Subject: Bed and robot arm for passing small urinary stones

We supply treatment equipment to urology departments. Many of their patients keep small stones or fragments that will not pass unaided. We want a machine that moves them by vibration and posture, without shock waves: a tilting bed, a robot arm that holds a vibrating head against the patient's back, and a separate operator's console. We expect to take 80 a year.

Patients weigh up to 180 kg and will sit on any edge or end of the level bed. It must tilt at least 25° head up and head down and 12° to either side, both at once, with the patient held. The lying surface may be no higher than 900 mm. Side rails must take a 500 N push at the top, and the empty bed must not tip.

The head should work at 50 Hz with at least 3 mm of stroke while pressed on with up to 30 N, and keep its place on the body as the bed tilts. We also want the pelvis shaken from below. The arm has to reach both kidneys and follow the ureters down. We will fit other heads of up to 5 kg, so please give it an ISO 9409-1-50-4-M6 flange.

Treatment rooms are small: bed and parked arm must fit 2.1 x 1.25 m, console aside, and the whole machine must stay under 350 kg. Supply is a 220 V socket, 1,500 W at most. IEC 60601-1 applies. Surfaces are wiped with disinfectant every day.

Keep 25 mm for fingers between bed and stand, and between the arm's shoulder and the rails. Staff need a stop within reach on both sides and at the console. If the mains fails, they must still be able to level the bed and free the patient.

**Design reasoning**

## What the patient does to the bed

The hardest case is not a patient lying down but one sitting on the end. I take 1,800 N at the end of the deck, 0.885 m from the middle, and the same on the edge at 0.385 m. I design for 30° of pitch and 15° of roll, which leaves the clinic reserve. At 30° the patient pushes on the foot board with 1,800 x sin 30° = 900 N.

## Tilting both ways under an 800 mm bed

Lifting legs are the obvious choice. Two of them 1 m apart would need 0.58 m of travel for ±30°, yet the lower one must shut to about 0.42 m under the frame. I choose a gimbal on a fixed column instead, with both axes crossing 640 mm above the floor and one screw actuator for each. The pad's top lies at 802 mm.

The pitch actuator works on a 200 mm lever. The patient on the end asks 1,800 x 0.885 / 0.199 = 8.0 kN. Roll has an effective lever of 93 mm, and the patient on the arm's side asks 1,800 x 0.385 / 0.093 = 7.5 kN, to which the arm and its bracket add about 1.6. Both actuators give 10 kN, hold 18 kN and lock themselves. Between the end angles, the pitch eyes stand 400.6 to 598.7 mm apart, within a travel of 400 to 600; the roll eyes stand 250.4 to 298.8 mm apart, within 250 to 300.

The two roll pins, 25 mm across, bear the most. Their bushes stand 133 mm apart, so the patient on the end loads one with 1,800 x 0.885 / 0.133 = 12.0 kN, plus half the weight of patient and bed, 13.5 kN in all. On the near corner, half the roll actuator's pull adds up to 3.7. Over 12.5 mm of bronze bush those 17.2 kN make 55 MPa. The bronze's limit has to be set against that, and the bushes lengthened if it is lower.

## Standing firm on a small footprint

Four feet stand 1,070 mm apart along the bed, 300 mm from its middle on the near side and 400 mm on the arm's. The patient on the end tips with 1,800 x 0.35 = 630 N m; the machine without console, at least 240 kg, resists with 1,260 N m. A 500 N shove at the top of a rail acts 0.96 m up, 480 N m. The empty machine offers 706 N m on the near side, where the arm's weight helps, and 942 on the arm's.

Parked over the bed, the arm and its bracket take about 150 of the 942. Stretched outward with a 5 kg head they take about 290: 48 + 50 = 98 more at the shoulder, and some 40 for the heavier head and the inward lean that is lost. That leaves 652 N m. Feet at 300 mm would leave 416, less than the shove, and the bed could tip. Rolled 15° toward the arm, the weights above the axis take some 60 more and the near rail's top rises to 1.04 m, which makes 592 N m against 520.

A patient on the corner puts about 3.1 kN on one far foot. Its bar, 60 x 20 mm and free for 180 mm, then bends at 140 MPa, against a yield stress of 235.

Base, column, gimbal and bed frame are mainly S235 plate and 40 x 60 x 4 box tube, laser cut or sawn and welded. Pin bores are reamed in line after welding. The deck is 12 mm plywood, lighter than a steel one.

## Keeping the head on the same spot

An arm on the floor would have to chase the patient: a back 410 mm above the pitch axis shifts 205 mm at 30°. I therefore bolt the arm to the bed's side tube, and both tilt together. The price is its weight on the roll axis.

The links are 408 and 378 mm. With the head upright on the far kidney of a 250 mm thick body, the last joint stands about 0.68 m from the shoulder, within the links' 0.786 m. The arm's foot is at 989 mm, so the shoulder passes 30 mm over the rail.

## Six joints of three sizes

A planetary gear with 5 arc minutes of play would give 1.3 mm at 0.885 m, and the vibration would rattle it. I use strain wave reducers with crossed roller bearings, driven by frameless motors with spring brakes.

I take a 5 kg head with its centre 100 mm past the flange.

- Shoulder: the head gives 48 N m at 0.98 m; the arm's own weight adds an estimated 50. Available: 1.4 x 121 x 0.75 = 127 N m lasting.
- Elbow: about 45 N m, against 56.
- First wrist joint: about 11 N m, against the reducer's 14.

Each drive is built on a turned aluminium carrier and slides into a cast housing. Every coupling is a sleeve over a spigot, clocked by one pin and held by six radial screws under a silicone band. Housings and links are A356, sand cast: at 80 machines a year, with at most 240 of one housing, dies are hard to justify. The castings get 4.5 mm walls, open cores and milled seats.

## A stroke that does not die under pressure

A loose unbalanced weight in the head would lose stroke when pressed on the body. A crank with 2.5 mm of throw moves the plunger 5 mm against its chassis whatever the load. The ball is silicone, 50 mm across.

The crank's chassis hangs on four rubber buffers, 21 N/mm together. With 0.8 kg on them they resonate near 26 Hz, so about a third of the 50 Hz shake reaches the force sensor and the arm. Pressing with 30 N takes 1.4 mm of the 3 mm to the stops.

Under the pelvis a plate stands on six buffers. Its weight has 3.34 kg mm of unbalance: at 314 rad/s that makes 330 N. With 3.4 kg moving, the plate swings about 1.3 mm each way. A pelvis of 800 N sinks it 1.6 mm, and rubber strips wait at 4 mm.

## Holding the patient

The side rails are routed ABS, clamped on slotted aluminium tracks. The 500 N push makes 85 N m at the sole; with 17 mm from lever to edge, each of the two M8 levers bears 2.5 kN. Steel sleeves keep the clamping force off the plastic.

The foot board is bent from 10 mm 5052 plate. At its first pair of screws the 900 N gives at most about 96 MPa, half the yield stress. Two lap belts cross the body, one to each side of the pelvis.

Head down, two shoulder rests take the 900 N. Each is bent from 10 mm 5052 plate and screwed to two belt anchors, which stand 80 mm apart in the track's slot. Its padded wing stands just before the head cushion, and the two leave 220 mm for the neck. With 450 N on it, 0.12 m inside its leg, the plate bends at 30 MPa, and each anchor bears 0.7 kN sideways.

## Covers and printed pieces

The pedestal needs two like ABS covers, and the bed two like rim halves, so one forming tool serves each pair. They get 3° of draft. A bellows closes the gap to the deck. Head shells, arm shroud and console case are sintered nylon, painted, because no mould pays at this number. The tracks use about 285 m of one section a year, so they are extruded.

## Power, cables and a dead socket

An isolating transformer feeds a 600 W supply at 48 V and a 650 W supply at 24 V. A 48 V pair and a CAN pair run through the hollow joints. The head's 24 V cable runs outside the arm in loops and enters the head through a gland.

Three stop buttons, on the console, on the arm's shroud and under the near rim, cut both drive rails. A guarded release button changes the rails over to a 24 V, 5 Ah battery. While it is held, the bed levels and a hand can lift the arm away.

## Building and reaching it again

The base comes first, then gimbal, bed frame, vibrator, deck and covers. Joints are built and zeroed on the bench, then stacked from the shoulder out; their caps go on last. For service the pad peels off its tapes, the shroud parts round the standing arm, and a joint's cap opens with three screws.

## Check against the brief

- 180 kg on edge or end, bed level: met by calculation but for the roll pins' bushes; a proof load is to follow. Sitting on the low end at full pitch would ask 9.9 kN before the bed's own weight. The actuator holds that but may not lift it.
- Tilt: met, 30° and 15° together.
- Patient held: missed head up while the foot board is off, and head down while a shoulder rest is off, as nothing bars those tilts yet. The rest is to be tested. Head down, belts and friction alone could let the patient slide, so the shoulder rests take the 900 N. That makes 32 kPa on their pads; this pressure on the body is to be tested.
- Surface height: met, 802 mm.
- Rail push: the rail itself is to be proof-loaded. The empty bed stands firm by calculation, also with the arm stretched outward and a 5 kg head on it. For that, the feet on the arm's side reach 45 mm past the bed's edge, nearer to the staff's toes.
- Head, 50 Hz and 3 mm: to be tested. Recoil takes about 1 of the 5 mm.
- Pressing with 30 N, flange and 5 kg: met by calculation. Reach is shown only for the kidneys of a 250 mm thick body; for a thicker 180 kg patient, and down the ureters, it has to be worked out. Other heads replace the force sensor, and must bring the CAN line's end resistor. The clinic's supplier may fit one without a force sensor at any time after delivery. So that the arm never presses unmeasured, the controller keeps it still unless a force sensor answers on the CAN line. Without that answer only a hand may move it, while the release button is held. Such a head can't treat, so the buyer must be asked for heads with a sensor, or ours needs an adapter.
- Keeping place: the arm tilts with the bed; how far the patient slides is to be tested.
- Pelvis shaken from below: provided for; what passes through the pad is to be tested.
- Footprint: met, 1.90 x about 1.06 m.
- Mass: 267 to 317 kg estimated, to be weighed; a tenth more would still pass.
- Power: about 1,450 W with both supplies full, if they reach 90 % efficiency and the transformer 96 %. The margin is thin, so it is to be measured.
- IEC 60601-1: to be tested. It asks a factor of 2.5 against breaking where a part bears the patient; the foot board's 228 / 96 gives 2.4, so its tabs must be widened. The actuators hold 18 kN, only 2.0 times the 9.1 that roll asks, so their maker must show that they don't break below 23.
- Wiping: not shown. Disinfectant can crack ABS, so the clinics' agents must be tried on it. The belts' webbing soaks it up and must be a coated kind; the bellows' folds and the tracks' slots are slow to clean.
- Finger gaps: 30 mm at the rail and 29 mm at the stand by the nominal sizes. Welding and sag can eat into that, and a nominal 25 mm would leave them nothing. Both gaps are to be measured on the first machine.
- Stops: one at the console and one on each side. The near one is 1.48 m from the bed's foot end, out of reach there, so a second must go under that rim.
- Mains failure: provided for, to be tested.

Four weak spots stay open. Neither vibrator may run steadily near 25 Hz, where its mounts resonate, so the controller has to bar those speeds. The bed has no lift, though the brief asks for none. From the shoulder rests' pads to the foot pad there is 1,350 mm. Shoulders stand at about 0.82 of a body's height, so patients above some 1.65 m bend their knees or go without the foot board. The buyer must say whether bent knees will do; if not, the bed must grow within its 2.1 m. Head up they could slide without it, so a switch at the board must bar that tilt while it is off. The outside cable can snag; its loops need a guard.

## The switches at foot board and shoulder rests come first

The model that follows doesn't have the switch at the foot board. How it feels the board, and how its lead crosses both tilt axes to the computer, has to be worked out. Each shoulder rest needs such a switch too, against tilting head down. The machine may not be released before all three are in.

design.py (build123d, millimetres) builds the pieces and their assembly, and ends with product, the parts list, where each made piece names the folder of its shop programs. Its other words: bodies: what moves as one, the first standing still; joins: how the copies of a body hold; joints: a tree, each at 0 in the pose drawn; loops: pins that close a linkage; couples: gears, screws, belts and cables; cables: drawn only; order: each copy with the way it comes from, and how far; show: about six seconds of the product at work; beside: lies by the product; slings: cloth or cord fast to two bodies; carries: the load of its use; yearly: how many are made in a year; spec: the ratings, loads, sizes and flows of such a product; drives: what moves each axis; tools: tool points with their payload. Part 1 of 6:

FILE: design.py
"""Robotic vibration lithecbole machine: a tilting bed, a six-axis arm with a vibrating head, and a console."""

import bisect
import functools
import itertools
import math
from types import SimpleNamespace as Sizes

from build123d import *


# ---- Screws: pitch, clearance hole, socket head's diameter
PITCH = {2.5: 0.45, 3: 0.5, 4: 0.7, 5: 0.8, 6: 1.0, 8: 1.25, 10: 1.5, 12: 1.75}
CLEAR = {2.5: 2.9, 3: 3.4, 4: 4.5, 5: 5.5, 6: 6.6, 8: 9, 10: 11}
HEAD = {2.5: 4.5, 3: 5.5, 4: 7, 5: 8.5, 6: 10, 8: 13, 10: 16}
SINK = 0.25  # a countersunk head lies this far under its face
LEAD = 0.5  # lead-in chamfer
EDGE_BREAK = 0.4  # on cut edges that a hand meets
PRESS = 0.02  # interference of pins; bearing seats take half of it
BUSH_PRESS = 0.06  # interference of bronze bushes; their bores close by as much
PLAY = 0.04  # pilots and spigots, on the diameter
BOND = 0.06  # glue gap, on the diameter
FACING = 1  # milled off a welded plate, to make it flat again

# ---- Base and column
PLATE = 12  # the frames' plates
BASE_L, BASE_W, BASE_TOP = 1140, 460, 120
TUBE_W, TUBE_H, TUBE_WALL, TUBE_R = 40, 60, 4, 8  # box tube of base, gimbal and bed
BASE_TUBE_Y = 200
BAR_W, BAR_H, BAR_X, FOOT_Y = 60, 20, 535, (-300, 400)  # wide enough for a shove on either rail of the empty bed, on the far side with the arm stretched outward and a 5 kg head on it
BAR_L, BASE_WINDOW = FOOT_Y[1] - FOOT_Y[0] + 40, (260, 300)
BAR_TOP = BASE_TOP - PLATE - TUBE_H
END_PLATE_T, END_PLATE_X = 3, 555
PIVOT_Z = 640  # pitch and roll axes cross here
COLUMN_Y, COLUMN_FOOT, EYE_R, WEB_H = 146, 150, 38, 170
BASE_PORT_X, PORT_D, WEB_PORT_Z = (-526, 495), 32, 185  # cable ways through the plates, each with a bush
COVER_SCREW_X = (-480, -260, 260, 480)

# ---- Gimbal and tilt actuators
CHEEK_Y, GIMBAL_END_X, CHEEK_H, LEVER_H, TAIL_W = 132, 60, 64, 50, 68
PIN_D, PIN_HEAD_D, PIN_HEAD_T, PIN_BC = 25, 56, 6, 41
BUSH_D, BUSH_FLANGE_D, BUSH_FLANGE_T = 31, 42, 1.5
HANGER_X, HANGER_W = GIMBAL_END_X + PLATE + 2, 220
PITCH_LEVER, PITCH_FOOT_X, PITCH_FOOT_Z = 200, 240, 145
ROLL_LEVER, ROLL_FOOT_Y, ROLL_FOOT_Z, ROLL_TOP_Z = 95, 85, 420, 696
GIMBAL_TUBE_TOP = ROLL_FOOT_Z - 22
EYE_PIN, EYE_W, LUG_R = 12, 30, 15
RAM_KN, RAM_ROD, RAM_TUBE, RAM_MOTOR, RAM_OFFSET, RAM_GEAR, RAM_TOP = 10, 30, 50, 56, 60, (25, 75), 175
PITCH_RAM = Sizes(closed=400, stroke=200)  # both strokes end, on their switches, within 0.9 degrees of the bed's range
ROLL_RAM = Sizes(closed=250, stroke=50)
BED_PITCH, BED_ROLL = 30, 15

# ---- Pedestal covers
COVER_T, COVER_LOW, COVER_DRAFT = 3.6, 98, 3
COVER_SEAM = 2  # between the two like halves, whose formed depths stray by 1.3 each
COVER_Y = BASE_W / 2 + COVER_T
SHOULDER_X, SHOULDER_Z, TOWER_X, TOWER_Z, SWEEP_R, COVER_FACET, COVER_EDGE_R = 622, 326, 268, 557, 100, 30, 9
SHOULDER_R, SHOULDER_RISE = 55, 16
STRAP_W, STRAP_T, STRAP_TOP, STRAP_BEND_R, STRAP_FOOT_X, SEAM_TAPE = 60, 5, 540, 8, 548, (12, 2.5)  # the strap under the covers' seam, and its foam tape
STRAP_SCREW_Y, STRAP_SCREWS = 24, ((SHOULDER_X, 160), (SHOULDER_X, 250), (TOWER_X, 470), (TOWER_X, 530))  # wall and height
STRAP_FOOT_SCREWS = [(STRAP_FOOT_X + 10, y) for y in (-18, 18)]
THROAT_X, THROAT_R, THROAT_TOP = 248, 30, 571  # the bed stays a finger's 25 and 4 more clear of it at full pitch and roll together
THROAT_POST, THROAT_SCREW_X, THROAT_SCREW_Z = 15, 30, 558  # the covers' tops are screwed to posts on the column
THROAT_Y = COLUMN_Y + PLATE + THROAT_POST + COVER_T
FOLDS, FOLD_DEPTH, FOLD_TOP, BELLOWS_T, BELLOWS_CUFF, BELLOWS_HEM = 8, 18, 700, 1.5, 8, 20  # above its lowest fold
BELLOWS_PORT = (-36, 730, 44, 12)  # way of the arm's cables: x, z, width, height; the stop's lead has a square one across from it
PANEL_W, PANEL_LOW, PANEL_TOP, PANEL_T = 400, 130, 535, 12

# ---- Electronics tray
TRAY_X, TRAY_L, TRAY_W, TRAY_T, TRAY_LIFT = -340, 340, 430, 4, 10
TRAY_TOP = BASE_TOP + TRAY_LIFT + TRAY_T
TRAY_SCREWS = [(x, y) for x in (-160, 160) for y in (-205, 205)]
# units with two screw ears: middle on the tray, and length, width and height of the case
UNITS = {"48 V supply": (-25, 135, 218, 105, 63.5), "24 V supply": (-35, 15, 218, 105, 63.5), "Arm computer": (-90, -110, 120, 130, 50), "Fuse block": (33, -66, 70, 40, 30)}
SWITCHGEAR = {"Contactor": [(132, 150), (132, 55), (143, -35)], "Safety relay": [(100, -35)]}
CONTACTOR, RELAY = (58, 45, 76), (58, 23, 100)
EAR, EAR_T = 8, 2
BED_BOARD, BED_BOARD_AT, BED_BOARD_HOLES = (130, 90), (80, -140), (120, 80)
TRANSFORMER_X, TRANSFORMER, FILTER_AT, FILTER = 370, (170, 170, 100), (420, 160), (90, 50, 35)
SHUNT_AT, SHUNT = (-90, 85), (94, 41, 35)
BATTERY_AT, BATTERY, CONVERTER_AT, CONVERTER = (150, 85), (190, 95, 115), (-90, -100), (74, 74, 32)
BOARD_T = 1.6

# ---- Bed
BED_L, BED_W, BED_CORNER = 1900, 770, 22  # the foot end is as the head end
FRAME_L, FRAME_Y, FRAME_TOP = 1780, 310, 768
FRAME_LOW = FRAME_TOP - TUBE_H
CROSS_X = (HANGER_X + PLATE / 2, 470, 860)  # the inner pair clears the pedestal at full pitch and roll together
CROSS_L = 2 * FRAME_Y - TUBE_W
RIM_T, RIM_W, RIM_END_W, RIM_LOW, RIM_TOP, RIM_END_TOP, RIM_EDGE_R = 3, 33, 48, 760, 779, 799, 12
RIM_RAMP = (640, 710)
END_BEARER = (50, 40, 4)  # the angle under each end of the rim
TRACK_IN, TRACK_OUT, TRACK_H, TRACK_EDGE_H, SLOT_Y = 291, 344, 22, 12, 312
SLOT_W, SLOT_LIP, SLOT_ROOM_W, SLOT_ROOM_H = 8.4, 4, 17, 10
TRACK_TOP = FRAME_TOP + TRACK_H
TRACK_SCREW_X = [s * x for x in (60, 200, 340, 520, 700, 860) for s in (-1, 1)]
APRON_T, APRON_H, APRON_SCREW_Z, LEDGE_T, LEDGE_OUT = 5, 36, 27, 6, 370  # the track's apron down the frame's side, and its ledge under the rim
APRON_SCREW_X = [0] + [s * x for x in (130, 270, 430, 610, 780) for s in (-1, 1)]
TRACK_NOTCH_X, TRACK_NOTCH_L = 505, 110  # slot nuts go in here
DECK_L, DECK_W, DECK_T, FOAM_T, SKIN_T = 1770, 578, 12, 20, 1
DECK_TOP = FRAME_TOP + DECK_T
PAD_TOP = DECK_TOP + FOAM_T + 2 * SKIN_T
PAD_SEAM = 11  # from the edge
TAPE, TAPE_Y = (1700, 50, 2), 185  # hook-and-loop tape under the pad
DECK_SCREW_Y = 230
RAIL_L, RAIL_H, RAIL_T, RAIL_TOP_L, RAIL_Y, RAIL_EDGE_R = 536, 184, 34, 346, 295, 10
RAIL_GRIP, RAIL_SLOT, RAIL_POST, RAIL_FLOOR, RAIL_POCKET, RAIL_LEVER_X = 27, 36, 44, 14, 28, 95
RAIL_SLEEVE = 16
CUSHION_LEVER_X, CUSHION_FOOT, CUSHION_SEAT, CUSHION_POCKET = -700, (136, 40), 25, (88, 62)
# rows across the bed: y, back edge, front edge, height
CUSHION = [(0, -886, -582, 72), (42, -884, -579, 80), (84, -880, -571, 107), (126, -872, -562, 123), (168, -860, -556, 119),
           (210, -843, -557, 109), (252, -822, -566, 97), (294, -798, -585, 81), (336, -776, -614, 50)]
CUSHION_HOLLOW = (-760, 75, 65, 24)  # middle, reach along and across, depth
ANCHOR_X, ANCHOR_L, ANCHOR_W, ANCHOR_H, ANCHOR_T, ANCHOR_EYE, ANCHOR_SCREW = 296, 40, 40, 60, 8, 38, 19
BELT_W, BELT_T, BELT_END_T, BELT_END_L, BELT_TAIL, TONGUE_T, LOCK_BAR = 48, 1.4, 4, 28, 150, 3, 7
FOOT_BOARD_X, FOOT_BOARD_H, FOOT_BOARD_T, FOOT_BOARD_R, FOOT_TAB_L, FOOT_TAB_W = 850, 240, 10, 20, 125, 38
FOOT_SCREW_X = (-105, -55)
REST_X, REST_T, REST_R, REST_L, REST_REACH, REST_H, REST_HOLE = -550, 10, 20, 210, 190, 110, 33  # shoulder rests, just before the cushion; their holes lie this far from mid-height
REST_ANCHOR_X, REST_PAD, REST_PAD_Y, REST_EDGE = (-435, -355), (140, 100), -118, 2  # blunt edges, as the neck lies between the rests
STOP_BOX_AT, STOP_BOX, STOP_BOX_T = (530, 352), (40, 32, 34), 3  # the stop button under the near rim, as on the far side turned half round
STOP_LEAD_Z, STOP_CLIP_X = -14, (440, 150)  # its lead
# ---- Bed vibrator
SHAKER, SHAKER_T, SHAKER_GAP = (270, 240), 6, 12
SHAKER_MOUNT, SHAKER_MOUNT_Y, BUFFER_SHELF = (25, 25), (-105, 0, 105), (40, 240, 8)
SHAKER_MOUNT_X = CROSS_X[0] + (TUBE_W + BUFFER_SHELF[0]) / 2
SHAKER_TRAY_W, SHAKER_TRAY_Y, SNUBBER_L, SNUBBER_T, BUMP_STRIP = 70, 95, 200, 6, (20, 220, 2)
SHAKER_MOTOR_D, SHAKER_MOTOR_L, SHAKER_MOTOR_BC, SHAKER_PILOT, SHAKER_BC = 60, 42, 68, (50, 2), 86
SHAKER_BEARING, SHAKER_ROOM, SHAKER_SPAN = (17, 35, 10), 20, 22  # a 6003; depth of the weight's room; from bearing to bearing
LINER_D, LINER_FLANGE_D, LINER_FLANGE_T, LINER_BC = 44, 68, 5, 55
LINER_END = SHAKER_ROOM + SHAKER_SPAN + SHAKER_BEARING[2] + 1
CIRCLIP_GROOVE, CIRCLIP_SLOT, CIRCLIP_T = 16.2, 1.1, 1  # DIN 471, 17 x 1
CIRCLIP_Z = -LINER_END - 0.2  # its underside: the lower inner ring floats by as much
JAW_D, JAW_L, JAW_HUB, JAW_SHAFT, JAW_TOP = 20, 30, 10, 8, LINER_END + 3  # a size 9 jaw coupling
SHAKER_H = JAW_TOP + JAW_L + SHAKER_PILOT[1] + 1
WEIGHT_R, WEIGHT_HUB_R, WEIGHT_T = 36, 16, 15
MOTOR_SHAFT, SHAFT_FLAT = 6, 0.5  # of both vibrators' motors

# ---- Arm
ARM_X, ARM_Y, ARM_Z = -74, 470, 989  # foot of the first joint; the shoulder swings over the rail with a finger's 25 and 5 more to spare
UPPER_ARM, FOREARM, ELBOW_OFFSET, ELBOW_NECK = 408, 378, 52, 58
POSE = (-15, 1, 48, 110, -97.5, 117)  # J1 to J6; at zero the arm stands upright
ARM_PAD, ARM_PAD_T, POST_W, POST_WALL = (200, 60), 20 - FACING, 90, 4
ARM_BOLTS = [(x, y) for x in (-75, 0, 75) for y in (-16, 16)]
ARM_DOWEL, ARM_DOWEL_L, ARM_DOWEL_X, FOOT_DOWELS = 8, 20, (-50, 50), (20, 160)  # a round and a diamond pin locate the bracket, and two more the foot, at these angles
KEY_PIN, KEY_PIN_L, KEY_PIN_DEPTH, KEY_PIN_Z, KEY_SLOT, KEY_SLOT_L = 3, 8, 4.5, 3, 3.05, 5  # the pin that clocks each coupling, and its slot or hole
ARM_FOOT_D, ARM_FOOT_T, ARM_FOOT_H, ARM_FOOT_BC, ARM_SEAT_D = 152, 14, 30, 132, 148
TILT_SENSOR_AT, TILT_SENSOR = (-55, -30), (40, 30, 22)
SHROUD_R, SHROUD_BACK, SHROUD_T, SHROUD_EDGE_R, SHROUD_DRAFT = 85, 143, 3, 22, 1  # at its foot
SLANT, CAP_TAPER, BLEND = 14, 20, 11  # slanted end of a joint, the taper toward it, the blend at its neck
WALL, SLEEVE_WALL, BAND_T = 4.5, 4, 1


def joint_sizes(**given):
    """One size of joint. z runs from the end of the output sleeve to the cap."""
    j = Sizes(**given)
    j.neck_r = j.r - 2
    j.sleeve_r = j.neck_r - BAND_T
    j.spigot_r = j.sleeve_r - SLEEVE_WALL
    j.throat_r = j.spigot_r - 8
    j.neck = j.r + 2  # axis to the neck's shoulder
    j.front = j.spigot + 4  # the housing starts
    j.h = j.front + j.neck_r + 1  # neck's axis
    j.gear0 = j.spigot + 9
    j.gear1 = j.gear0 + j.gear_l
    j.carrier0 = j.gear1 + 4
    j.seat = j.carrier0 + 4  # the housing's inner flange
    j.stack0 = j.carrier0 + 1.5 + j.winding
    j.stack1 = j.stack0 + j.stack
    j.wall0 = j.stack1 + j.winding + 1.5
    j.wall1 = j.wall0 + 6
    j.brake1 = j.wall1 + j.brake_l
    j.reader1 = j.brake1 + 3 + j.steady[2]
    j.tube1 = j.reader1 + 3.3
    j.board = j.reader1 + j.lift
    j.board1 = j.board + BOARD_T
    j.post1 = j.board1 + POST_L
    return j


POST_L, SHIM = 6, 0.2
# bearing carries the rotor and steady the cable tube's free end; the shaft runs in nose_seal before the reducer and in rear_seal behind it
# spring preloads the rotor's bearings: bore, outside, strip, height as fitted and free, newtons; it outpushes the wave generator's thrust of 150 N (40 in the wrist)
BIG_CORE = dict(spigot=12, m=4, bearing=(25, 37, 7), spring=(30, 36.6, 0.7, 2, 3.4, 220), steady=(17, 23, 4), nose_seal=(24, 32, 4), rear_seal=(25, 33, 4), cam_d=24, cam_press=0.03, shaft_bore=19.5, tube_d=18, tube_bore=15,
                brake_l=14, brake_bc=52, brake_m=3, board_r=38, board_hole=15, post_bc=66, lift=6, cap_h=7)
LARGE = joint_sizes(name="Large", r=60, cap=136, gear_r=55, gear_l=34, gear_bc=102, gear_m=4, gear_n=12, ring_r=42.5, ring_bc=77, ring_n=16, ring_m=4,
                    motor_r=42.5, gap_r=31.5, rotor_d=51, stack=13, winding=5.5, brake_r=35, **BIG_CORE)
MEDIUM = joint_sizes(name="Medium", r=52, cap=126, gear_r=45, gear_l=29, gear_bc=84, gear_m=3, gear_n=12, ring_r=35, ring_bc=62, ring_n=16, ring_m=3,
                     motor_r=35, gap_r=25.5, rotor_d=40, stack=10, winding=5, brake_r=30, **BIG_CORE)
SMALL = joint_sizes(name="Small", r=42, cap=106, gear_r=35, gear_l=23.5, gear_bc=64, gear_m=3, gear_n=8, ring_r=25, ring_bc=44, ring_n=8, ring_m=3,
                    motor_r=25, gap_r=17.5, rotor_d=26, stack=8, winding=4, spigot=10, m=3, bearing=(17, 26, 5), spring=(21, 25.6, 0.5, 1.5, 2.3, 95),
                    cam_d=16, cam_press=0.025, shaft_bore=13, tube_d=12, tube_bore=10,
                    steady=(12, 18, 4), nose_seal=(16, 22, 3), rear_seal=(17, 23, 3), brake_r=21.5, brake_l=11, brake_bc=37, brake_m=2.5, board_r=29, board_hole=12, post_bc=49, lift=6, cap_h=6)
RADIAL_N = 6  # screws round each sleeve
LEAD_ANGLE = 60  # where the motor's leads leave the carrier
SEAL_LAND = 0.05  # a seal's land lies this far under size, so that what is pressed on passes over it
BREATHER_D, BREATHER_ANGLE, BREATHER_Z = 2.5, -60, 97  # in the wrist's housings
GUIDE_RING_Z, GUIDE_RING_W, GUIDE_RING_T, GUIDE_EYE_ANGLE, GUIDE_EYE = 15, 10, 3, -90, 9  # leads the head's cable past the last joint
GUIDE_RING_GAP = 62  # degrees to each side of the neck
# rows along a link: distance from its first shoulder, radius
UPPER_ARM_ROWS = [(18, 58), (50, 55), (100, 46), (150, 40.5), (200, 43), (245, 48), (270, 50)]
FOREARM_ROWS = [(16, 40), (50, 38), (100, 34.5), (160, 32), (200, 33.5), (235, 38), (260, 40)]
UPPER_ARM_RING, FOREARM_RING, RING_W = (153, 43), (160, 36), 14

# ---- Head: z runs from the last joint's sleeve to the ball, x across, and the front looks to -y
TOOL_R, TOOL_T, SENSOR_L = 36, 10, 24
TOOL_BC, TOOL_PILOT, TOOL_DOWEL = 50, 31.5, 6  # ISO 9409-1-50-4-M6
SENSOR_BC, SENSOR_PILOT, SENSOR_DOWEL, SENSOR_PLUG = 44, 24, (32, 22.5), (6, 13, 5)  # the dowel: radius and angle
NECK_R, NECK_BORE_R, NECK_FLANGE_Z, NECK_FLANGE_R, NECK_WALL, NECK_PILOT = 35, 29, 110, 44, 5, 2.5
SHELL_TOP, SHELL_LOW, SHELL_T, SHELL_EDGE_R = 94, 241, 2.5, 11
SHELL_W, SHELL_LOW_W, SHELL_BULGE, SHELL_D, SHELL_SIDE_D, SHELL_CORNER_R = 216, 192, 7, 98, 58, 22
GRIP_X, GRIP_Z, GRIP_L, GRIP_W, GRIP_LEAN = 75, 182, 88, 24, 3
BUTTON_X, BUTTON_Z, BUTTON_D = 84, 119, 12
SHELL_SCREWS = [(x * s, z) for x, z in ((64, 122), (53, 224)) for s in (-1, 1)]
SNOUT_R, SNOUT_END, BALL_D, BALL_Z = 22, 264, 50, 297
MOUNT_D, MOUNT_L, MOUNT_X, MOUNT_Z = 15, 15, 35, (135, 195)  # the buffers lie across the stroke, and work in shear
CHASSIS_W, CHASSIS_T, CHASSIS_TOP, WEB_Y = 88, 6, 126, 12
CARRIER_SCREWS, CARRIER_Y, CARRIER_LEG, CARRIER_NOTCH_Y = (72, 30), (-26, 21), 19, -18
HEAD_STOP, HEAD_TRAVEL = (12, 8, 2), (3, 1.5)  # a rubber pad, and the chassis' free way to it: inward, outward
CRANK_Z, THROW, CON_ROD, ROD_T = 162, 2.5, 32, 5
GUIDE_TOP, GUIDE_LOW, GUIDE_HALF, GUIDE_D, GUIDE_END = 209, 234, 13, 18, 259
SNOUT_RING_Z, SNOUT_RING_BORE, SNOUT_RING_D, SNOUT_RING_W = 240, 20, 30, 4  # PTFE; the guide swings free in it, and slides on it when the ball is pushed aside
SKIRT_TOP, SKIRT_BORE, WIPER_Z, WIPER = 257, 20, 258, (24, 32, 4)  # the ball's core runs in a wiper in the snout, so that no gap shuts outside
PLUNGER_D, WRIST_PIN, CORE_D, STUD_L, STUD_RELIEF = 14, 5, 24, 16, 3
HEAD_MOTOR_D, HEAD_MOTOR_L, HEAD_MOTOR_BC, HEAD_MOTOR_OUT = 43, 22, 36, 7.5
# an Oldham coupling lies inside the crank: a steel hub on the motor's flat, an acetal disc, and a slot in the floor of the crank's pocket
COUPLING_D, COUPLING_SCREW_Z, TENON_W, TENON_H, DISC_T, DISC_FLOAT = 12.5, 3.5, 3, 2, 1.6, 0.2
CRANK_FRONT, CRANK_REAR, ROD_BEARING, ROD_BUSH = (8, 19, 6), (17, 26, 5), (15, 24, 5), 9  # a 698, a 6803 and a 6802
CRANK_FRONT_SEAT = (CRANK_FRONT[1] + BOND / 2, CRANK_FRONT[2] + 0.3)  # bore and depth: a slip fit with end room, as the rear bearing places the crank
BRIDGE_L, BRIDGE_W, BRIDGE_GAP, BRIDGE_IN, BRIDGE_T, BRIDGE_HOLES = 86, 28, 56, 4, 8, (35.5, 6)
GREASE_Z, GREASE_L, GREASE_D = 222, 12, 15.2  # the plunger's grease chamber

# ---- Console: in the case x runs to the right, y up the face, and z out of it
CONSOLE_AT, CONSOLE_TURN, CASE_TILT, STAR_TURN = (-1248, 390), -5, 33, 3
LEGS, CASTOR_R, CASTOR_H, STAR_H = 5, 255, 100, 62
LEG_ROWS = [(20, 62, 58), (75, 44, 52), (130, 32, 44), (185, 25, 36), (240, 22, 29), (270, 20, 25)]  # distance, half width, height
POLE_D, POLE_WALL, POLE_TOP, POLE_SOCKET, RING_Z = 38, 2, 1222, 40, 835
POLE_SEAT = POLE_D + 0.4
HUB_FLAT_R, HUB_FLAT_W, HUB_FLAT_H, HUB_FLAT_DRAFT = 34, 14, 14, 2  # cast in the hub, where the drill starts for the pole's set screw
RING_T, RING_REACH, RING_W_OUT = 8, 225, 180
POLE_HEAD, POLE_HEAD_SOCKET, POLE_HINGE = (50, 120, 44), 30, 80
CASE_W, CASE_H, CASE_D, CASE_T, CASE_CORNER_R, CASE_EDGE_R, CASE_BULGE = 240, 236, 80, 3, 22, 7, 9
CASE_LUG, FORK_SCREWS, BACK_RIB_Y = (0, -14, 24), (0, -16), (-44, 14)  # the fork's first screw: across, up the face, behind the back
FORK_T, FORK_SLEEVE = 8, 9
SCREEN, SCREEN_AT = (162, 122), (-14, 40)
STOP_AT, STICKS_AT, DIALS_AT = (94, 86), [(24, -62), (82, -62)], [(-84, -68), (-36, -68)]
KEYS_AT = [(-84, -101), (-36, -101), (24, -101), (82, -101)]
CASE_SCREWS = [(x, y) for x in (-108, 108) for y in (-96, 30)]
CASE_SCREW_HOLE = 3.8  # wide for M3: the pitches of two printed pieces differ by up to 0.75
CONSOLE_BOARD, CONSOLE_BOARD_AT, CONSOLE_BOARD_HOLES = (90, 50), (0, 50), (80, 40)


# ======== Shared features ========
UP = (Align.CENTER, Align.CENTER, Align.MIN)
DOWN = (Align.CENTER, Align.CENTER, Align.MAX)
FLIP = Rot(180, 0, 0)
TO_X, TO_Y = Rot(0, 90, 0), Rot(-90, 0, 0)  # turn z onto +x, onto +y


def polar(r, angle):
    return r * math.cos(math.radians(angle)), r * math.sin(math.radians(angle))


def circle_of(d, n, z=0, start=0):
    """n places on a circle of diameter d."""
    return [Pos(*polar(d / 2, start + 360 * k / n), z) for k in range(n)]


def grid_of(size, z=0):
    return [Pos(x * size[0] / 2, y * size[1] / 2, z) for x in (-1, 1) for y in (-1, 1)]


def round_about(r, n, z, start=30):
    """n places on a cylinder, each looking outward."""
    return [Rot(0, 0, start + 360 * k / n) * Pos(r, 0, z) * TO_X for k in range(n)]


def outline(points, plane=Plane.XY):
    """A face through (x, y) corners; a third number rounds that corner."""
    corners = []
    for before, here, after in zip(points[-1:] + points[:-1], points, points[1:] + points[:1]):
        p, r = Vector(*here[:2]), here[2] if len(here) > 2 else 0
        a, b = (Vector(*before[:2]) - p).normalized(), (Vector(*after[:2]) - p).normalized()
        half = math.acos(max(-1, min(1, a.dot(b)))) / 2
        reach = r / math.tan(half)
        corners.append([p + a * reach, p + (a + b).normalized() * (r / math.sin(half) - r), p + b * reach] if r else [p])
    edges = []
    for corner, following in zip(corners, corners[1:] + corners[:1]):
        if len(corner) == 3:
            edges.append(Edge.make_three_point_arc(*corner))
        if (following[0] - corner[-1]).length > 1e-6:
            edges.append(Edge.make_line(corner[-1], following[0]))
    face = Face(Wire(edges))
    return plane * (face if face.normal_at().Z > 0 else -face)


def both_sides(half):
    """Corners right of the middle line, followed by their mirror images."""
    return half + [(-p[0], *p[1:]) for p in reversed(half) if p[0]]


def half_section(*points):
    """The half section of a round piece through (r, z) corners; a third number chamfers that corner."""
    cut = []
    for before, here, after in zip(points[-1:] + points[:-1], points, points[1:] + points[:1]):
        p = Vector(*here[:2])
        cut += [p + (Vector(*q[:2]) - p).normalized() * here[2] for q in (before, after)] if len(here) > 2 else [p]
    return Face(Wire.make_polygon([(p.X, 0, p.Y) for p in cut]))


def turned(*points):
    with BuildPart() as piece:
        revolve(half_section(*points), Axis.Z)
    return piece.part


def ring(bore, outside, z0, z1):
    return turned((bore / 2, z0), (outside / 2, z0), (outside / 2, z1), (bore / 2, z1))


def drill(places, d, depth):
    """Holes from each place down its z."""
    with Locations(*[p * Pos(0, 0, 0.2) for p in places]):
        Cylinder(d / 2, depth + 0.2, align=DOWN, mode=Mode.SUBTRACT)


def tap(places, m, depth):
    """Blind threads; the tap drill goes three pitches deeper."""
    drill(places, m, depth)
    drill(places, round(m - PITCH[m], 2), depth + 3 * PITCH[m])


def countersink(places, m, depth):
    """Holes for ISO 10642 screws."""
    top = 1.12 * m + SINK + 0.2
    drill(places, CLEAR[m], depth)
    with Locations(*[p * Pos(0, 0, 0.2) for p in places]):
        Cone(0.5, top, top - 0.5, align=DOWN, mode=Mode.SUBTRACT)


def counterbore(places, m, deep, depth):
    drill(places, CLEAR[m], depth)
    drill(places, HEAD[m] + 1, deep)


def break_edges(piece, axis):
    """Chamfers all round both outermost faces along an axis: a plate's top and underside, or a bar's sawn ends."""
    faces = piece.faces().filter_by(axis).group_by(axis)
    chamfer([edge for face in faces[0] + faces[-1] for edge in face.edges()], EDGE_BREAK)


def box_tube(length, w=TUBE_W, h=TUBE_H, wall=TUBE_WALL, r=TUBE_R):
    """Box tube along x, about its middle."""
    with BuildPart() as tube:
        with BuildSketch(Plane.YZ):
            RectangleRounded(w, h, r)
            RectangleRounded(w - 2 * wall, h - 2 * wall, r - wall, mode=Mode.SUBTRACT)
        extrude(amount=length / 2, both=True)
    return tube.part


# ======== Base, column and gimbal ========
def plate(points, t=PLATE):
    """A flat piece on z = 0."""
    with BuildPart() as piece:
        extrude(outline(points), t)
    return piece.part


def rectangle(length, width, r=0):
    return both_sides([(length / 2, -width / 2, r), (length / 2, width / 2, r)])


def eye_plate(foot_half, reach, r):
    """Tapers from a foot at y = -reach to a round end about the origin."""
    with BuildPart() as piece:
        far = math.hypot(foot_half, reach)
        angle = math.degrees(math.acos(r / far) - math.atan2(reach, foot_half))
        x, y = polar(r, angle)
        with BuildSketch():
            with BuildLine():
                Polyline((-x, y), (-foot_half, -reach), (foot_half, -reach), (x, y))
                ThreePointArc((x, y), (0, r), (-x, y))
            make_face()
        extrude(amount=PLATE)
    return piece.part


def pin_seat():
    """A gimbal pin's bore and its three screws."""
    drill([Pos(0, 0, PLATE)], PIN_D, PLATE)
    drill(circle_of(PIN_BC, 3, PLATE, 90), 6, PLATE)


def cover_screw_places(y, z):
    return [Pos(x, -y, z) * TO_Y * FLIP for x in COVER_SCREW_X]


def ear_places(size, z=0):
    """The two screws of a unit with ears."""
    return [Pos(s * (size[0] + EAR) / 2, 0, z) for s in (-1, 1)]


BASE_UNITS = {"Transformer": (Pos(TRANSFORMER_X, 0), TRANSFORMER), "Mains filter": (Pos(*FILTER_AT), FILTER), "Shunt regulator": (Pos(*SHUNT_AT), SHUNT),
              "Backup battery": (Pos(*BATTERY_AT), BATTERY), "Step-up converter": (Pos(*CONVERTER_AT), CONVERTER)}
BASE_UNIT_SCREWS = [place * p for place, size in BASE_UNITS.values() for p in ear_places(size)]
EARTH_AT = (500, -110)


def make_base_plate():
    with BuildPart() as piece:
        extrude(outline(rectangle(BASE_L, BASE_W, 20)), -PLATE)
        extrude(Pos(TRAY_X, 0) * outline(rectangle(*BASE_WINDOW, 20)), -PLATE, mode=Mode.SUBTRACT)  # lets air in under the tray
        break_edges(piece, Axis.Z)
        drill([Pos(x, 0) for x in BASE_PORT_X], PORT_D, PLATE)
        drill([Pos(TRAY_X + x, y) for x, y in TRAY_SCREWS] + [Pos(*EARTH_AT)], 5, PLATE)
        with Locations(*[p * Pos(0, 0, -PLATE) * FLIP for p in BASE_UNIT_SCREWS]):
            CounterSinkHole(4 / 2, 4 / 2 + EDGE_BREAK, PLATE + 1, counter_sink_angle=90)  # tapped from the open underside
        tap([Pos(s * x, y) for x, y in STRAP_FOOT_SCREWS for s in (-1, 1)], 5, 8)
        tap([Rot(0, 0, a) * p for a in (0, 180) for p in cover_screw_places(BASE_W / 2, -PLATE / 2)], 5, 10)
    return piece.part


def make_base_tube():
    with BuildPart() as piece:
        add(box_tube(2 * BAR_X + BAR_W))
        break_edges(piece, Axis.X)
    return piece.part


def make_foot_bar():
    with BuildPart() as piece:
        with Locations((0, sum(FOOT_Y) / 2, 0)):
            Box(BAR_W, BAR_L, BAR_H, align=DOWN)
        break_edges(piece, Axis.Y)
        drill([Pos(0, y) for y in FOOT_Y], 12, BAR_H)
    return piece.part


def end_plate():
    return plate(rectangle(2 * BASE_TUBE_Y - TUBE_W, TUBE_H), END_PLATE_T)


INLET_CUT, INLET_SCREWS, SOCKET_Y, SOCKET_HOLE = (48, 28), 62, -8, 16.4  # IEC 60320 C14 with switch and fuses


def make_inlet_plate():
    with BuildPart() as piece:
        add(end_plate())
        extrude(Pos(0, SOCKET_Y) * outline(rectangle(*INLET_CUT, 1.5)), END_PLATE_T, mode=Mode.SUBTRACT)
        drill([Pos(s * INLET_SCREWS / 2, SOCKET_Y, END_PLATE_T) for s in (-1, 1)], 3, END_PLATE_T)
    return piece.part


def make_socket_plate():
    with BuildPart() as piece:
        add(end_plate())
        drill([Pos(0, SOCKET_Y, END_PLATE_T)], SOCKET_HOLE, END_PLATE_T)
    return piece.part


def make_column_plate():
    with BuildPart() as piece:
        add(eye_plate(COLUMN_FOOT, PIVOT_Z - BASE_TOP, EYE_R))
        pin_seat()
        drill([Pos(s * THROAT_SCREW_X, THROAT_SCREW_Z - PIVOT_Z, PLATE) for s in (-1, 1)], 4, PLATE)
    return piece.part


def make_column_web():
    with BuildPart() as piece:
        add(plate(rectangle(2 * COLUMN_Y, WEB_H)))
        drill([Pos(0, WEB_PORT_Z - BASE_TOP - WEB_H / 2, PLATE)], PORT_D, PLATE)
    return piece.part


def lug(foot_half, reach):
    """The tab in an actuator's slotted eye."""
    with BuildPart() as piece:
        add(eye_plate(foot_half, reach, LUG_R))
        drill([Pos(0, 0, PLATE)], EYE_PIN + 0.1, PLATE)
    return piece.part


def make_pitch_lug():
    return lug(28, PITCH_FOOT_Z - BASE_TOP)


def make_roll_foot_lug():
    return lug(20, ROLL_FOOT_Z - GIMBAL_TUBE_TOP)


SHAKER_TRAY_TOP = DECK_TOP - SHAKER_T - SHAKER_MOUNT[1]


def make_roll_top_lug():
    return lug(26, SHAKER_TRAY_TOP - PLATE - ROLL_TOP_Z)


CHEEK_X, TAIL_END = GIMBAL_END_X + PLATE, GIMBAL_TUBE_TOP - TUBE_W - 5 - PIVOT_Z


def make_pitch_cheek():
    with BuildPart() as piece:
        add(plate([(-CHEEK_X, -LEVER_H / 2), (-TAIL_W / 2, -120, 100), (-TAIL_W / 2, TAIL_END, 10), (TAIL_W / 2, TAIL_END, 10), (TAIL_W / 2, -56, 30), (PITCH_LEVER - 60, -22, 80),
                   (PITCH_LEVER + LUG_R, -LUG_R + 1, 13), (PITCH_LEVER + LUG_R, LUG_R - 1, 13), (CHEEK_X, LEVER_H / 2), (0, CHEEK_H / 2, 100), (-CHEEK_X, LEVER_H / 2)]))
        drill([Pos(0, 0, PLATE)], BUSH_D, PLATE)
        drill([Pos(PITCH_LEVER, 0, PLATE)], EYE_PIN + 0.1, PLATE)
    return piece.part


def make_roll_cheek():
    with BuildPart() as piece:
        add(plate(both_sides([(TAIL_W / 2, TAIL_END, 10), (TAIL_W / 2, -120, 100), (CHEEK_X, -LEVER_H / 2), (CHEEK_X, LEVER_H / 2), (0, CHEEK_H / 2, 100)])))
        drill([Pos(0, 0, PLATE)], BUSH_D, PLATE)
    return piece.part


def make_gimbal_tube():
    """Joins the cheeks' tails: it carries the pitch torque across, and the roll actuator stands on it."""
    return box_tube(2 * CHEEK_Y)


def make_gimbal_end():
    with BuildPart() as piece:
        add(plate(both_sides([(0, -CHEEK_H / 2 - 8, 100), (CHEEK_Y, -LEVER_H / 2 + 5), (CHEEK_Y, LEVER_H / 2 - 5), (0, CHEEK_H / 2 + 4, 100)])))
        drill([Pos(0, 0, PLATE)], BUSH_D, PLATE)
    return piece.part


def make_gimbal_pin():
    with BuildPart() as piece:
        r, tip = (PIN_D - PLAY / 2) / 2, -2 * PLATE - 3
        revolve(half_section((0, tip), (r, tip, 1), (r, 0), (PIN_HEAD_D / 2, 0), (PIN_HEAD_D / 2, PIN_HEAD_T, LEAD), (0, PIN_HEAD_T)), Axis.Z)
        drill(circle_of(PIN_BC, 3, PIN_HEAD_T, 90), CLEAR[6], PIN_HEAD_T)
    return piece.part


def make_gimbal_bush():
    r, bore = (BUSH_D + BUSH_PRESS) / 2, (PIN_D + BUSH_PRESS + PLAY) / 2
    return turned((bore, -PLATE, LEAD), (r, -PLATE, LEAD), (r, 0), (BUSH_FLANGE_D / 2, 0), (BUSH_FLANGE_D / 2, BUSH_FLANGE_T), (bore, BUSH_FLANGE_T, LEAD))


def cover_body(inset=0, past=0):
    """Half of the pedestal, drawn toward -y: low shoulders that sweep up to a tower with a throat, and a broad facet along their edge."""
    lean, mitre = math.tan(math.radians(COVER_DRAFT)), inset * math.tan(math.radians(22.5))

    def side(y, facet=0):
        top = inset - y * lean
        d = top + facet
        return outline(both_sides([(SHOULDER_X - d, COVER_LOW - 60), (SHOULDER_X - d, SHOULDER_Z - d, SHOULDER_R - inset - facet), (TOWER_X - d, SHOULDER_Z + SHOULDER_RISE - d, SWEEP_R + inset + facet),
                                   (TOWER_X - d, TOWER_Z - top)]), Plane.XZ.offset(-y))

    with BuildPart() as body:
        loft([side(past), side(COVER_FACET + mitre - COVER_Y), side(inset - COVER_Y, COVER_FACET + mitre - inset)], ruled=True)
        edges = [e for e in body.edges() if e.center().Z > COVER_LOW and e.center().Y < past - 1]
        fillet([e for e in edges if e.bounding_box().size.Y < 0.1 or e.center().Z > PANEL_TOP - 10], COVER_EDGE_R - inset)
        extrude(throat(inset, past, TOWER_Z - 30), THROAT_TOP - TOWER_Z + 50, dir=(0, 0, 1))
        foot = [e for e in body.edges() if TOWER_Z - 20 < e.center().Z < TOWER_Z + 2 and abs(e.center().X) < THROAT_X + 1 - inset and inset - THROAT_Y - 1 < e.center().Y < past - 1]
        fillet(foot, 4 + inset)
    return body.part


def throat(inset, past, z):
    lean, y = math.tan(math.radians(COVER_DRAFT)), inset - THROAT_Y
    return outline(both_sides([(THROAT_X - inset + y * lean, y, THROAT_R - inset), (THROAT_X - inset + past * lean, past)]), Plane.XY.offset(z))


def throat_screw_places(y):
    return [Pos(s * THROAT_SCREW_X, -y, THROAT_SCREW_Z) * TO_Y * FLIP for s in (-1, 1)]


def seam_screw_places(end, side=-1):
    """On the drafted walls of one end of the pedestal, on one side of the seam."""
    back = STRAP_SCREW_Y * math.tan(math.radians(COVER_DRAFT))
    return [Pos(end * (x - back), side * STRAP_SCREW_Y, z) * Rot(0, 0, end * side * COVER_DRAFT) * Rot(0, end * 90, 0) for x, z in STRAP_SCREWS]


def make_pedestal_cover():
    with BuildPart() as piece:
        add(cover_body())
        add(cover_body(COVER_T, 1), mode=Mode.SUBTRACT)
        split(bisect_by=Plane.XY.offset(COVER_LOW), keep=Keep.TOP)
        split(bisect_by=Plane.XY.offset(THROAT_TOP), keep=Keep.BOTTOM)
        split(bisect_by=Plane.XZ.offset(COVER_SEAM / 2), keep=Keep.TOP)
        drill(seam_screw_places(-1) + seam_screw_places(1), CLEAR[4], COVER_T + 1)
        drill(cover_screw_places(COVER_Y, BASE_TOP - PLATE / 2), CLEAR[5], COVER_T + 1)
        drill(throat_screw_places(THROAT_Y), CLEAR[4], COVER_T + 1)
    return piece.part


SHOULDER_SLOPE = math.degrees(math.atan2(SHOULDER_RISE, SHOULDER_X - TOWER_X))


def seam_line(inset):
    """Over shoulder and tower, inset under the covers' inner face where the strap's edges bear on it."""
    d, slope = COVER_T + STRAP_W / 2 * math.tan(math.radians(COVER_DRAFT)) + 0.05, math.radians(SHOULDER_SLOPE)
    z = SHOULDER_Z - d - inset * (1 - math.sin(slope)) / math.cos(slope)
    return [(SHOULDER_X - d - inset, z, SHOULDER_R - COVER_T - inset), (TOWER_X - d - inset, z + SHOULDER_RISE, SWEEP_R + COVER_T + inset), (TOWER_X - d - inset, STRAP_TOP)]


def make_seam_strap():
    """Stands on the base plate and laps the seam from inside. Both covers are screwed to it, and it bears a foot on the shoulder."""
    over, under, foot = seam_line(0), seam_line(STRAP_T), BASE_TOP + STRAP_T
    with BuildPart() as piece:
        side = [(STRAP_FOOT_X, BASE_TOP), (over[0][0], BASE_TOP, STRAP_BEND_R + STRAP_T), *over, *reversed(under), (under[0][0], foot, STRAP_BEND_R), (STRAP_FOOT_X, foot)]
        extrude(outline(side, Plane.XZ), STRAP_W / 2, both=True)
        drill([Pos(x, y, foot) for x, y in STRAP_FOOT_SCREWS], CLEAR[5], STRAP_T)
        drill(seam_screw_places(1, -1) + seam_screw_places(1, 1), 4, COVER_T + STRAP_T + 1)
    return piece.part


def make_pedestal_panel():
    with BuildPart() as piece:
        Box(PANEL_W, PANEL_TOP - PANEL_LOW, PANEL_T, align=UP)
        fillet(piece.edges().filter_by(Axis.Z), 6)
        chamfer(piece.edges().group_by(Axis.Z)[-1], 3)
    return piece.part


def bellows_body(more, past=0):
    narrow, pitch = THROAT_X - THROAT_Y * math.tan(math.radians(COVER_DRAFT)), (FOLD_TOP - THROAT_TOP) / FOLDS
    rows = [(THROAT_TOP - BELLOWS_CUFF - past, 0), *((THROAT_TOP + k * pitch / 2, k % 2 * FOLD_DEPTH) for k in range(2 * FOLDS + 1)), (FRAME_TOP + past, 0)]

    def section(z, out):
        return outline(both_sides([(narrow + out, -THROAT_Y - out, THROAT_R + out), (THROAT_X + out, 0), (narrow + out, THROAT_Y + out, THROAT_R + out)]), Plane.XY.offset(z))

    with BuildPart() as body:
        loft([section(z, out + more) for z, out in rows], ruled=True)
        if more:
            extrude(section(FRAME_TOP, BELLOWS_HEM), -BELLOWS_T)
    return body.part


def make_bellows():
    """Shuts in the gimbal from the throat up to the deck. It wraps round like a skirt, and its top edge is notched for the inner cross tubes."""
    with BuildPart() as piece:
        add(bellows_body(BELLOWS_T))
        add(bellows_body(0, 1), mode=Mode.SUBTRACT)
        with Locations(*[(s * CROSS_X[0], 0, FRAME_TOP) for s in (-1, 1)]):
            Box(TUBE_W + 1, BED_W, TUBE_H + 0.5, align=DOWN, mode=Mode.SUBTRACT)
        x, z, wide, high = BELLOWS_PORT
        extrude(Plane.XZ * Pos(x, z) * outline(rectangle(wide, high, 5)), -BED_W, mode=Mode.SUBTRACT)
        extrude(Plane.XZ * Pos(x, z) * outline(rectangle(high, high, 5)), BED_W, mode=Mode.SUBTRACT)
    return piece.part


def tray_units():
    """Name, place on the tray and size of each unit with ears."""
    units = [(name, Pos(x, y), size) for name, (x, y, *size) in UNITS.items()]
    return units + [(name, Pos(*at) * Rot(0, 0, 90), size) for (name, places), size in zip(SWITCHGEAR.items(), (CONTACTOR, RELAY)) for at in places]


def make_electronics_tray():
    with BuildPart() as piece:
        extrude(outline(rectangle(TRAY_L, TRAY_W, 6)), -TRAY_T)
        drill([Pos(x, y) for x, y in TRAY_SCREWS], CLEAR[5], TRAY_T)
        drill([place * p for _, place, size in tray_units() for p in ear_places(size)], 4, TRAY_T)
        drill([Pos(*BED_BOARD_AT) * p for p in grid_of(BED_BOARD_HOLES)], 3, TRAY_T)
    return piece.part


# ======== Boards, bare ========
def square_board(size, holes):
    with BuildPart() as piece:
        extrude(outline(rectangle(*size, 3)), BOARD_T)
        drill(grid_of(holes, BOARD_T), 3.2, BOARD_T)
    return piece.part


def make_bed_board():
    return square_board(BED_BOARD, BED_BOARD_HOLES)


def make_console_board():
    return square_board(CONSOLE_BOARD, CONSOLE_BOARD_HOLES)


def joint_board(j):
    with BuildPart() as piece:
        Cylinder(j.board_r, BOARD_T, align=UP)
        drill([Pos(0, 0, BOARD_T)], j.board_hole, BOARD_T)  # the hub's two-way plugs pass it and the cable tube, one after the other
        drill(cap_posts(j, BOARD_T), 3.2, BOARD_T)
    return piece.part


def make_large_drive_board():
    return joint_board(LARGE)


def make_small_drive_board():
    return joint_board(SMALL)


def ports(j):
    """Middles of the sockets on a joint's board: the bus at the hub and at the rim, motor, brake and encoders."""
    r, hub = j.board_r, j.board_hole / 2 + 6.5
    return {"hub": Pos(hub, -3), "hub CAN": Pos(hub, 5), "rim": Rot(0, 0, -48) * Pos(r - 7.5, 0), "motor": Rot(0, 0, LEAD_ANGLE) * Pos(r - 7.5, 0),
            "brake": Rot(0, 0, 92) * Pos(r - 6, 0), "encoder": Rot(0, 0, -90) * Pos(r - 6, 0)}


# middles of the sockets on the two square boards
BED_PORTS = {"supply": (-34, 36), "bus": (-54, 0), "pitch": (12, 36), "roll": (40, 36), "bed motor": (12, -36), "head": (40, -36)}
CONSOLE_PORTS = {"cable": (22, -18), "screen": (22, 18), "stop": (38, 0), "left stick": (-24, -18), "right stick": (-4, -18), "left dial": (-24, 18), "right dial": (-6, 18), "keys": (-38, 0)}


# ======== Bed ========
ARM_PAD_AT = Pos(ARM_X, FRAME_Y, FRAME_LOW)
FACED = PLATE - FACING
ARM_PLATE_TOP = FRAME_LOW - ARM_PAD_T + FACING
POST_LOW, POST_TOP = ARM_PLATE_TOP, ARM_Z - ARM_FOOT_H - FACED
STOP_CLIPS = [Pos(x, 0, -TUBE_H / 2) * FLIP * Rot(0, 0, 90) for x in STOP_CLIP_X]  # under the side tube


def make_side_tube():
    with BuildPart() as piece:
        add(box_tube(FRAME_L))
        break_edges(piece, Axis.X)
        drill([Pos(x, SLOT_Y - FRAME_Y, TUBE_H / 2) for x in TRACK_SCREW_X], 4, TUBE_WALL + 1)
        drill([Pos(x, TUBE_W / 2, TUBE_H / 2 - APRON_SCREW_Z) * TO_Y for x in APRON_SCREW_X], 4, TUBE_WALL + 1)
        drill(STOP_CLIPS, 3, TUBE_WALL + 1)
    return piece.part


def make_cross_tube():
    with BuildPart() as piece:
        add(box_tube(CROSS_L))
        drill([Pos(s * DECK_SCREW_Y, 0, TUBE_H / 2) for s in (-1, 1)], 4, TUBE_WALL + 1)
    return piece.part


def make_end_bearer():
    """An angle about its heel: one leg is welded to the last cross tube, and the other stands up inside the rim."""
    w, h, t = END_BEARER
    with BuildPart() as piece:
        extrude(outline([(0, 0), (w, 0), (w, t), (t, t), (t, h), (0, h)], Plane.YZ), CROSS_L / 2, both=True)
    return piece.part


def make_hanger():
    with BuildPart() as piece:
        add(eye_plate(HANGER_W / 2, FRAME_LOW - PIVOT_Z, EYE_R))
        pin_seat()
    return piece.part


BED_EARTH = (20, -20)


def make_vibrator_tray():
    """One of two bridges between the inner cross tubes; the motor hangs between them."""
    with BuildPart() as piece:
        extrude(outline(rectangle(2 * CROSS_X[0] - TUBE_W, SHAKER_TRAY_W)), -PLATE)
        drill([Pos(*BED_EARTH)], 5, PLATE)
    return piece.part


def make_buffer_shelf():
    """Outside each inner cross tube; three of the vibrator's buffers stand on it."""
    with BuildPart() as piece:
        extrude(outline(rectangle(*BUFFER_SHELF[:2])), -BUFFER_SHELF[2])
        drill([Pos(0, y) for y in SHAKER_MOUNT_Y], 6, BUFFER_SHELF[2])
    return piece.part

def make_arm_pad():
    """Its holes are blind, so that none opens into the seams along the side tube."""
    with BuildPart() as piece:
        extrude(outline(rectangle(*ARM_PAD, 4)), -ARM_PAD_T)
        tap([Pos(x, y, -ARM_PAD_T) * FLIP for x, y in ARM_BOLTS], 8, 11)
        drill([Pos(x, 0, -ARM_PAD_T) * FLIP for x in ARM_DOWEL_X], ARM_DOWEL - PRESS, ARM_DOWEL_L / 2 + 1)
    return piece.part


def rim_body(inset=0):
    """A rounded edge all round the bed, which rises at both ends."""
    half, lean, low = BED_L / 2 + 10, math.tan(math.radians(COVER_DRAFT)), RIM_LOW - 20
    with BuildPart() as body:
        d = inset - (RIM_LOW - low) * lean
        extrude(outline(rectangle(BED_L - 2 * d, BED_W - 2 * d, BED_CORNER - d), Plane.XY.offset(low)), 80, taper=COVER_DRAFT)
        side = both_sides([(half, low), (half, RIM_END_TOP - inset), (RIM_RAMP[1], RIM_END_TOP - inset, 90 - inset), (RIM_RAMP[0], RIM_TOP - inset, 90 + inset)])
        extrude(outline(side, Plane.XZ), BED_W, both=True, mode=Mode.INTERSECT)
        well = rectangle(BED_L - 2 * (RIM_END_W - inset), BED_W - 2 * (RIM_W - inset), 16 + inset)
        extrude(-outline(well, Plane.XY.offset(RIM_END_TOP + 1)), RIM_END_TOP + 2 - low, taper=COVER_DRAFT, mode=Mode.SUBTRACT)
        fillet([e for e in body.edges() if e.bounding_box().min.Z > RIM_TOP - inset - 0.1 and not (e.geom_type == GeomType.LINE and RIM_RAMP[0] - 20 < abs(e.center().X) < RIM_RAMP[1] + 20 and e.bounding_box().size.X < 1)], RIM_EDGE_R - inset)
    return body.part


def make_rim():
    """One of two like halves: a cap that lies on the tracks' ledges and on an end bearer."""
    with BuildPart() as piece:
        add(rim_body())
        add(rim_body(RIM_T), mode=Mode.SUBTRACT)
        split(bisect_by=Plane.XY.offset(RIM_LOW), keep=Keep.TOP)
        split(bisect_by=Plane.YZ.offset(-0.15), keep=Keep.BOTTOM)  # a butt seam at the bed's middle
    return piece.part


def track_section():
    """y from the slot's middle, z from the frame."""
    a, b, lip, floor = TRACK_IN - SLOT_Y, TRACK_OUT - SLOT_Y, TRACK_H - SLOT_LIP, TRACK_H - SLOT_LIP - SLOT_ROOM_H
    slot = [(SLOT_W / 2, TRACK_H), (SLOT_W / 2, lip), (SLOT_ROOM_W / 2, lip), (SLOT_ROOM_W / 2, floor)]
    side, out, shelf, crown = FRAME_Y + TUBE_W / 2 - SLOT_Y, LEDGE_OUT - SLOT_Y, RIM_LOW - FRAME_TOP, RIM_TOP - RIM_T - FRAME_TOP
    apron = [(side, 0), (side, -APRON_H), (side + APRON_T, -APRON_H), (side + APRON_T, shelf - LEDGE_T)]
    ledge = [(out, shelf - LEDGE_T), (out, crown), (out - LEDGE_T, crown), (out - LEDGE_T, shelf), (b, shelf)]
    return [(a, 0), *apron, *ledge, (b, TRACK_EDGE_H), (b - 4, TRACK_EDGE_H + 5), (b - 12, TRACK_H)] + both_sides(slot) + [(a, TRACK_H)]


TRACK_VOID = [(13, 4), (23, 4), (23, -8), (28, -8), (28, 11), (19, 18), (13, 18)]
TRACK_SCREW_Z = 4


def apron_screw_places():
    return [Pos(x, FRAME_Y + TUBE_W / 2 + APRON_T - SLOT_Y, -APRON_SCREW_Z) * TO_Y for x in APRON_SCREW_X]


STOP_BOX_PLACE = Pos(*STOP_BOX_AT, RIM_LOW - LEDGE_T)


def make_track():
    """Screwed to the frame's top and to its side, so that a rail's moment has an arm of 35 either way."""
    with BuildPart() as piece:
        extrude(outline(track_section(), Plane.YZ), FRAME_L / 2, both=True)
        extrude(outline(TRACK_VOID, Plane.YZ), FRAME_L / 2, both=True, mode=Mode.SUBTRACT)
        break_edges(piece, Axis.X)
        with Locations((TRACK_NOTCH_X, 0, TRACK_H)):
            Box(TRACK_NOTCH_L, SLOT_Y - TRACK_IN, SLOT_LIP + 1, align=(Align.CENTER, Align.MAX, Align.MAX), mode=Mode.SUBTRACT)
        counterbore([Pos(x, 0, TRACK_H) for x in TRACK_SCREW_X], 4, TRACK_H - TRACK_SCREW_Z, TRACK_H)
        drill(apron_screw_places(), CLEAR[4], APRON_T)
        drill([Pos(0, -SLOT_Y, -FRAME_TOP) * STOP_BOX_PLACE * p * FLIP for p in ear_places(STOP_BOX)], 4, LEDGE_T)
    return piece.part


def make_stop_box():
    """Hangs by two ears under the track's ledge, with the stop button in its floor."""
    length, width, high = STOP_BOX
    with BuildPart() as piece:
        extrude(outline(rectangle(length - 1, width, 10)), -high)
        fillet(piece.edges().group_by(Axis.Z)[0], 2.5)
        extrude(outline(rectangle(length + EAR + 12, 12, 5)), -STOP_BOX_T)
        extrude(outline(rectangle(length - 1 - 2 * STOP_BOX_T, width - 2 * STOP_BOX_T, 10 - STOP_BOX_T)), STOP_BOX_T - high, mode=Mode.SUBTRACT)
        drill(ear_places(STOP_BOX), CLEAR[4], STOP_BOX_T)
        drill([Pos(0, 0, -high) * FLIP], 16.2, STOP_BOX_T)
        drill([Pos(length / 2, 0, STOP_LEAD_Z) * TO_X], 4.4, STOP_BOX_T + 2)
    return piece.part


def deck_screw_places(z=0):
    return [Pos(s * x, t * DECK_SCREW_Y, z) for x in CROSS_X for s in (-1, 1) for t in (-1, 1)]


def tape_bed(side):
    return Pos(0, side * TAPE_Y) * outline(rectangle(TAPE[0] + 16, TAPE[1] + 2, 7))


def make_deck():
    with BuildPart() as piece:
        extrude(outline(rectangle(DECK_L, DECK_W, 14)), -DECK_T)
        extrude(outline(rectangle(SHAKER[0] + 2 * SHAKER_GAP, SHAKER[1] + 2 * SHAKER_GAP, 14)), -DECK_T, mode=Mode.SUBTRACT)
        for s in (-1, 1):
            extrude(tape_bed(s), -TAPE[2], mode=Mode.SUBTRACT)
        countersink(deck_screw_places(), 4, DECK_T)
    return piece.part


def make_pad_base():
    return plate(rectangle(DECK_L, DECK_W, 14), SKIN_T)


def make_pad_foam():
    return plate(rectangle(DECK_L - 6, DECK_W - 6, 14), FOAM_T)


def pad_body(more, low):
    with BuildPart() as body:
        extrude(outline(rectangle(DECK_L + 2 * more, DECK_W + 2 * more, 14 + more), Plane.XY.offset(low)), FOAM_T + more - low, dir=(0, 0, 1))
        fillet(body.edges().group_by(Axis.Z)[-1], 8 + more)
    return body.part


def make_pad_cover():
    """Sewn to the base all round, with a line of top stitching along its edge."""
    with BuildPart() as piece:
        add(pad_body(SKIN_T, -SKIN_T))
        add(pad_body(0, -DECK_T), mode=Mode.SUBTRACT)
        with BuildSketch(Plane.XY.offset(FOAM_T + SKIN_T)):
            RectangleRounded(DECK_L - 2 * PAD_SEAM, DECK_W - 2 * PAD_SEAM, 6)
            RectangleRounded(DECK_L - 2 * PAD_SEAM - 3, DECK_W - 2 * PAD_SEAM - 3, 4.5, mode=Mode.SUBTRACT)
        extrude(amount=-0.3, mode=Mode.SUBTRACT)
    return piece.part


def shaker_mount_places(z):
    return [Pos(s * SHAKER_MOUNT_X, y, z) for s in (-1, 1) for y in SHAKER_MOUNT_Y]


def make_vibrator_plate():
    with BuildPart() as piece:
        extrude(outline(rectangle(*SHAKER, 10)), -SHAKER_T)
        countersink(shaker_mount_places(0), 6, SHAKER_T)
        countersink(circle_of(SHAKER_BC, 4, 0, 45), 4, SHAKER_T)
    return piece.part


def make_snubber():
    return plate(rectangle(SNUBBER_L, DECK_T), SNUBBER_T)


WEIGHT_Z = 2 - SHAKER_ROOM
WEIGHT_SCREW, JAW_SCREW = (Pos(0, 0, z) * TO_X * FLIP for z in (WEIGHT_Z + WEIGHT_T / 2, -JAW_TOP - JAW_HUB / 2))
LINER_SEAT = -SHAKER_ROOM - LINER_FLANGE_T
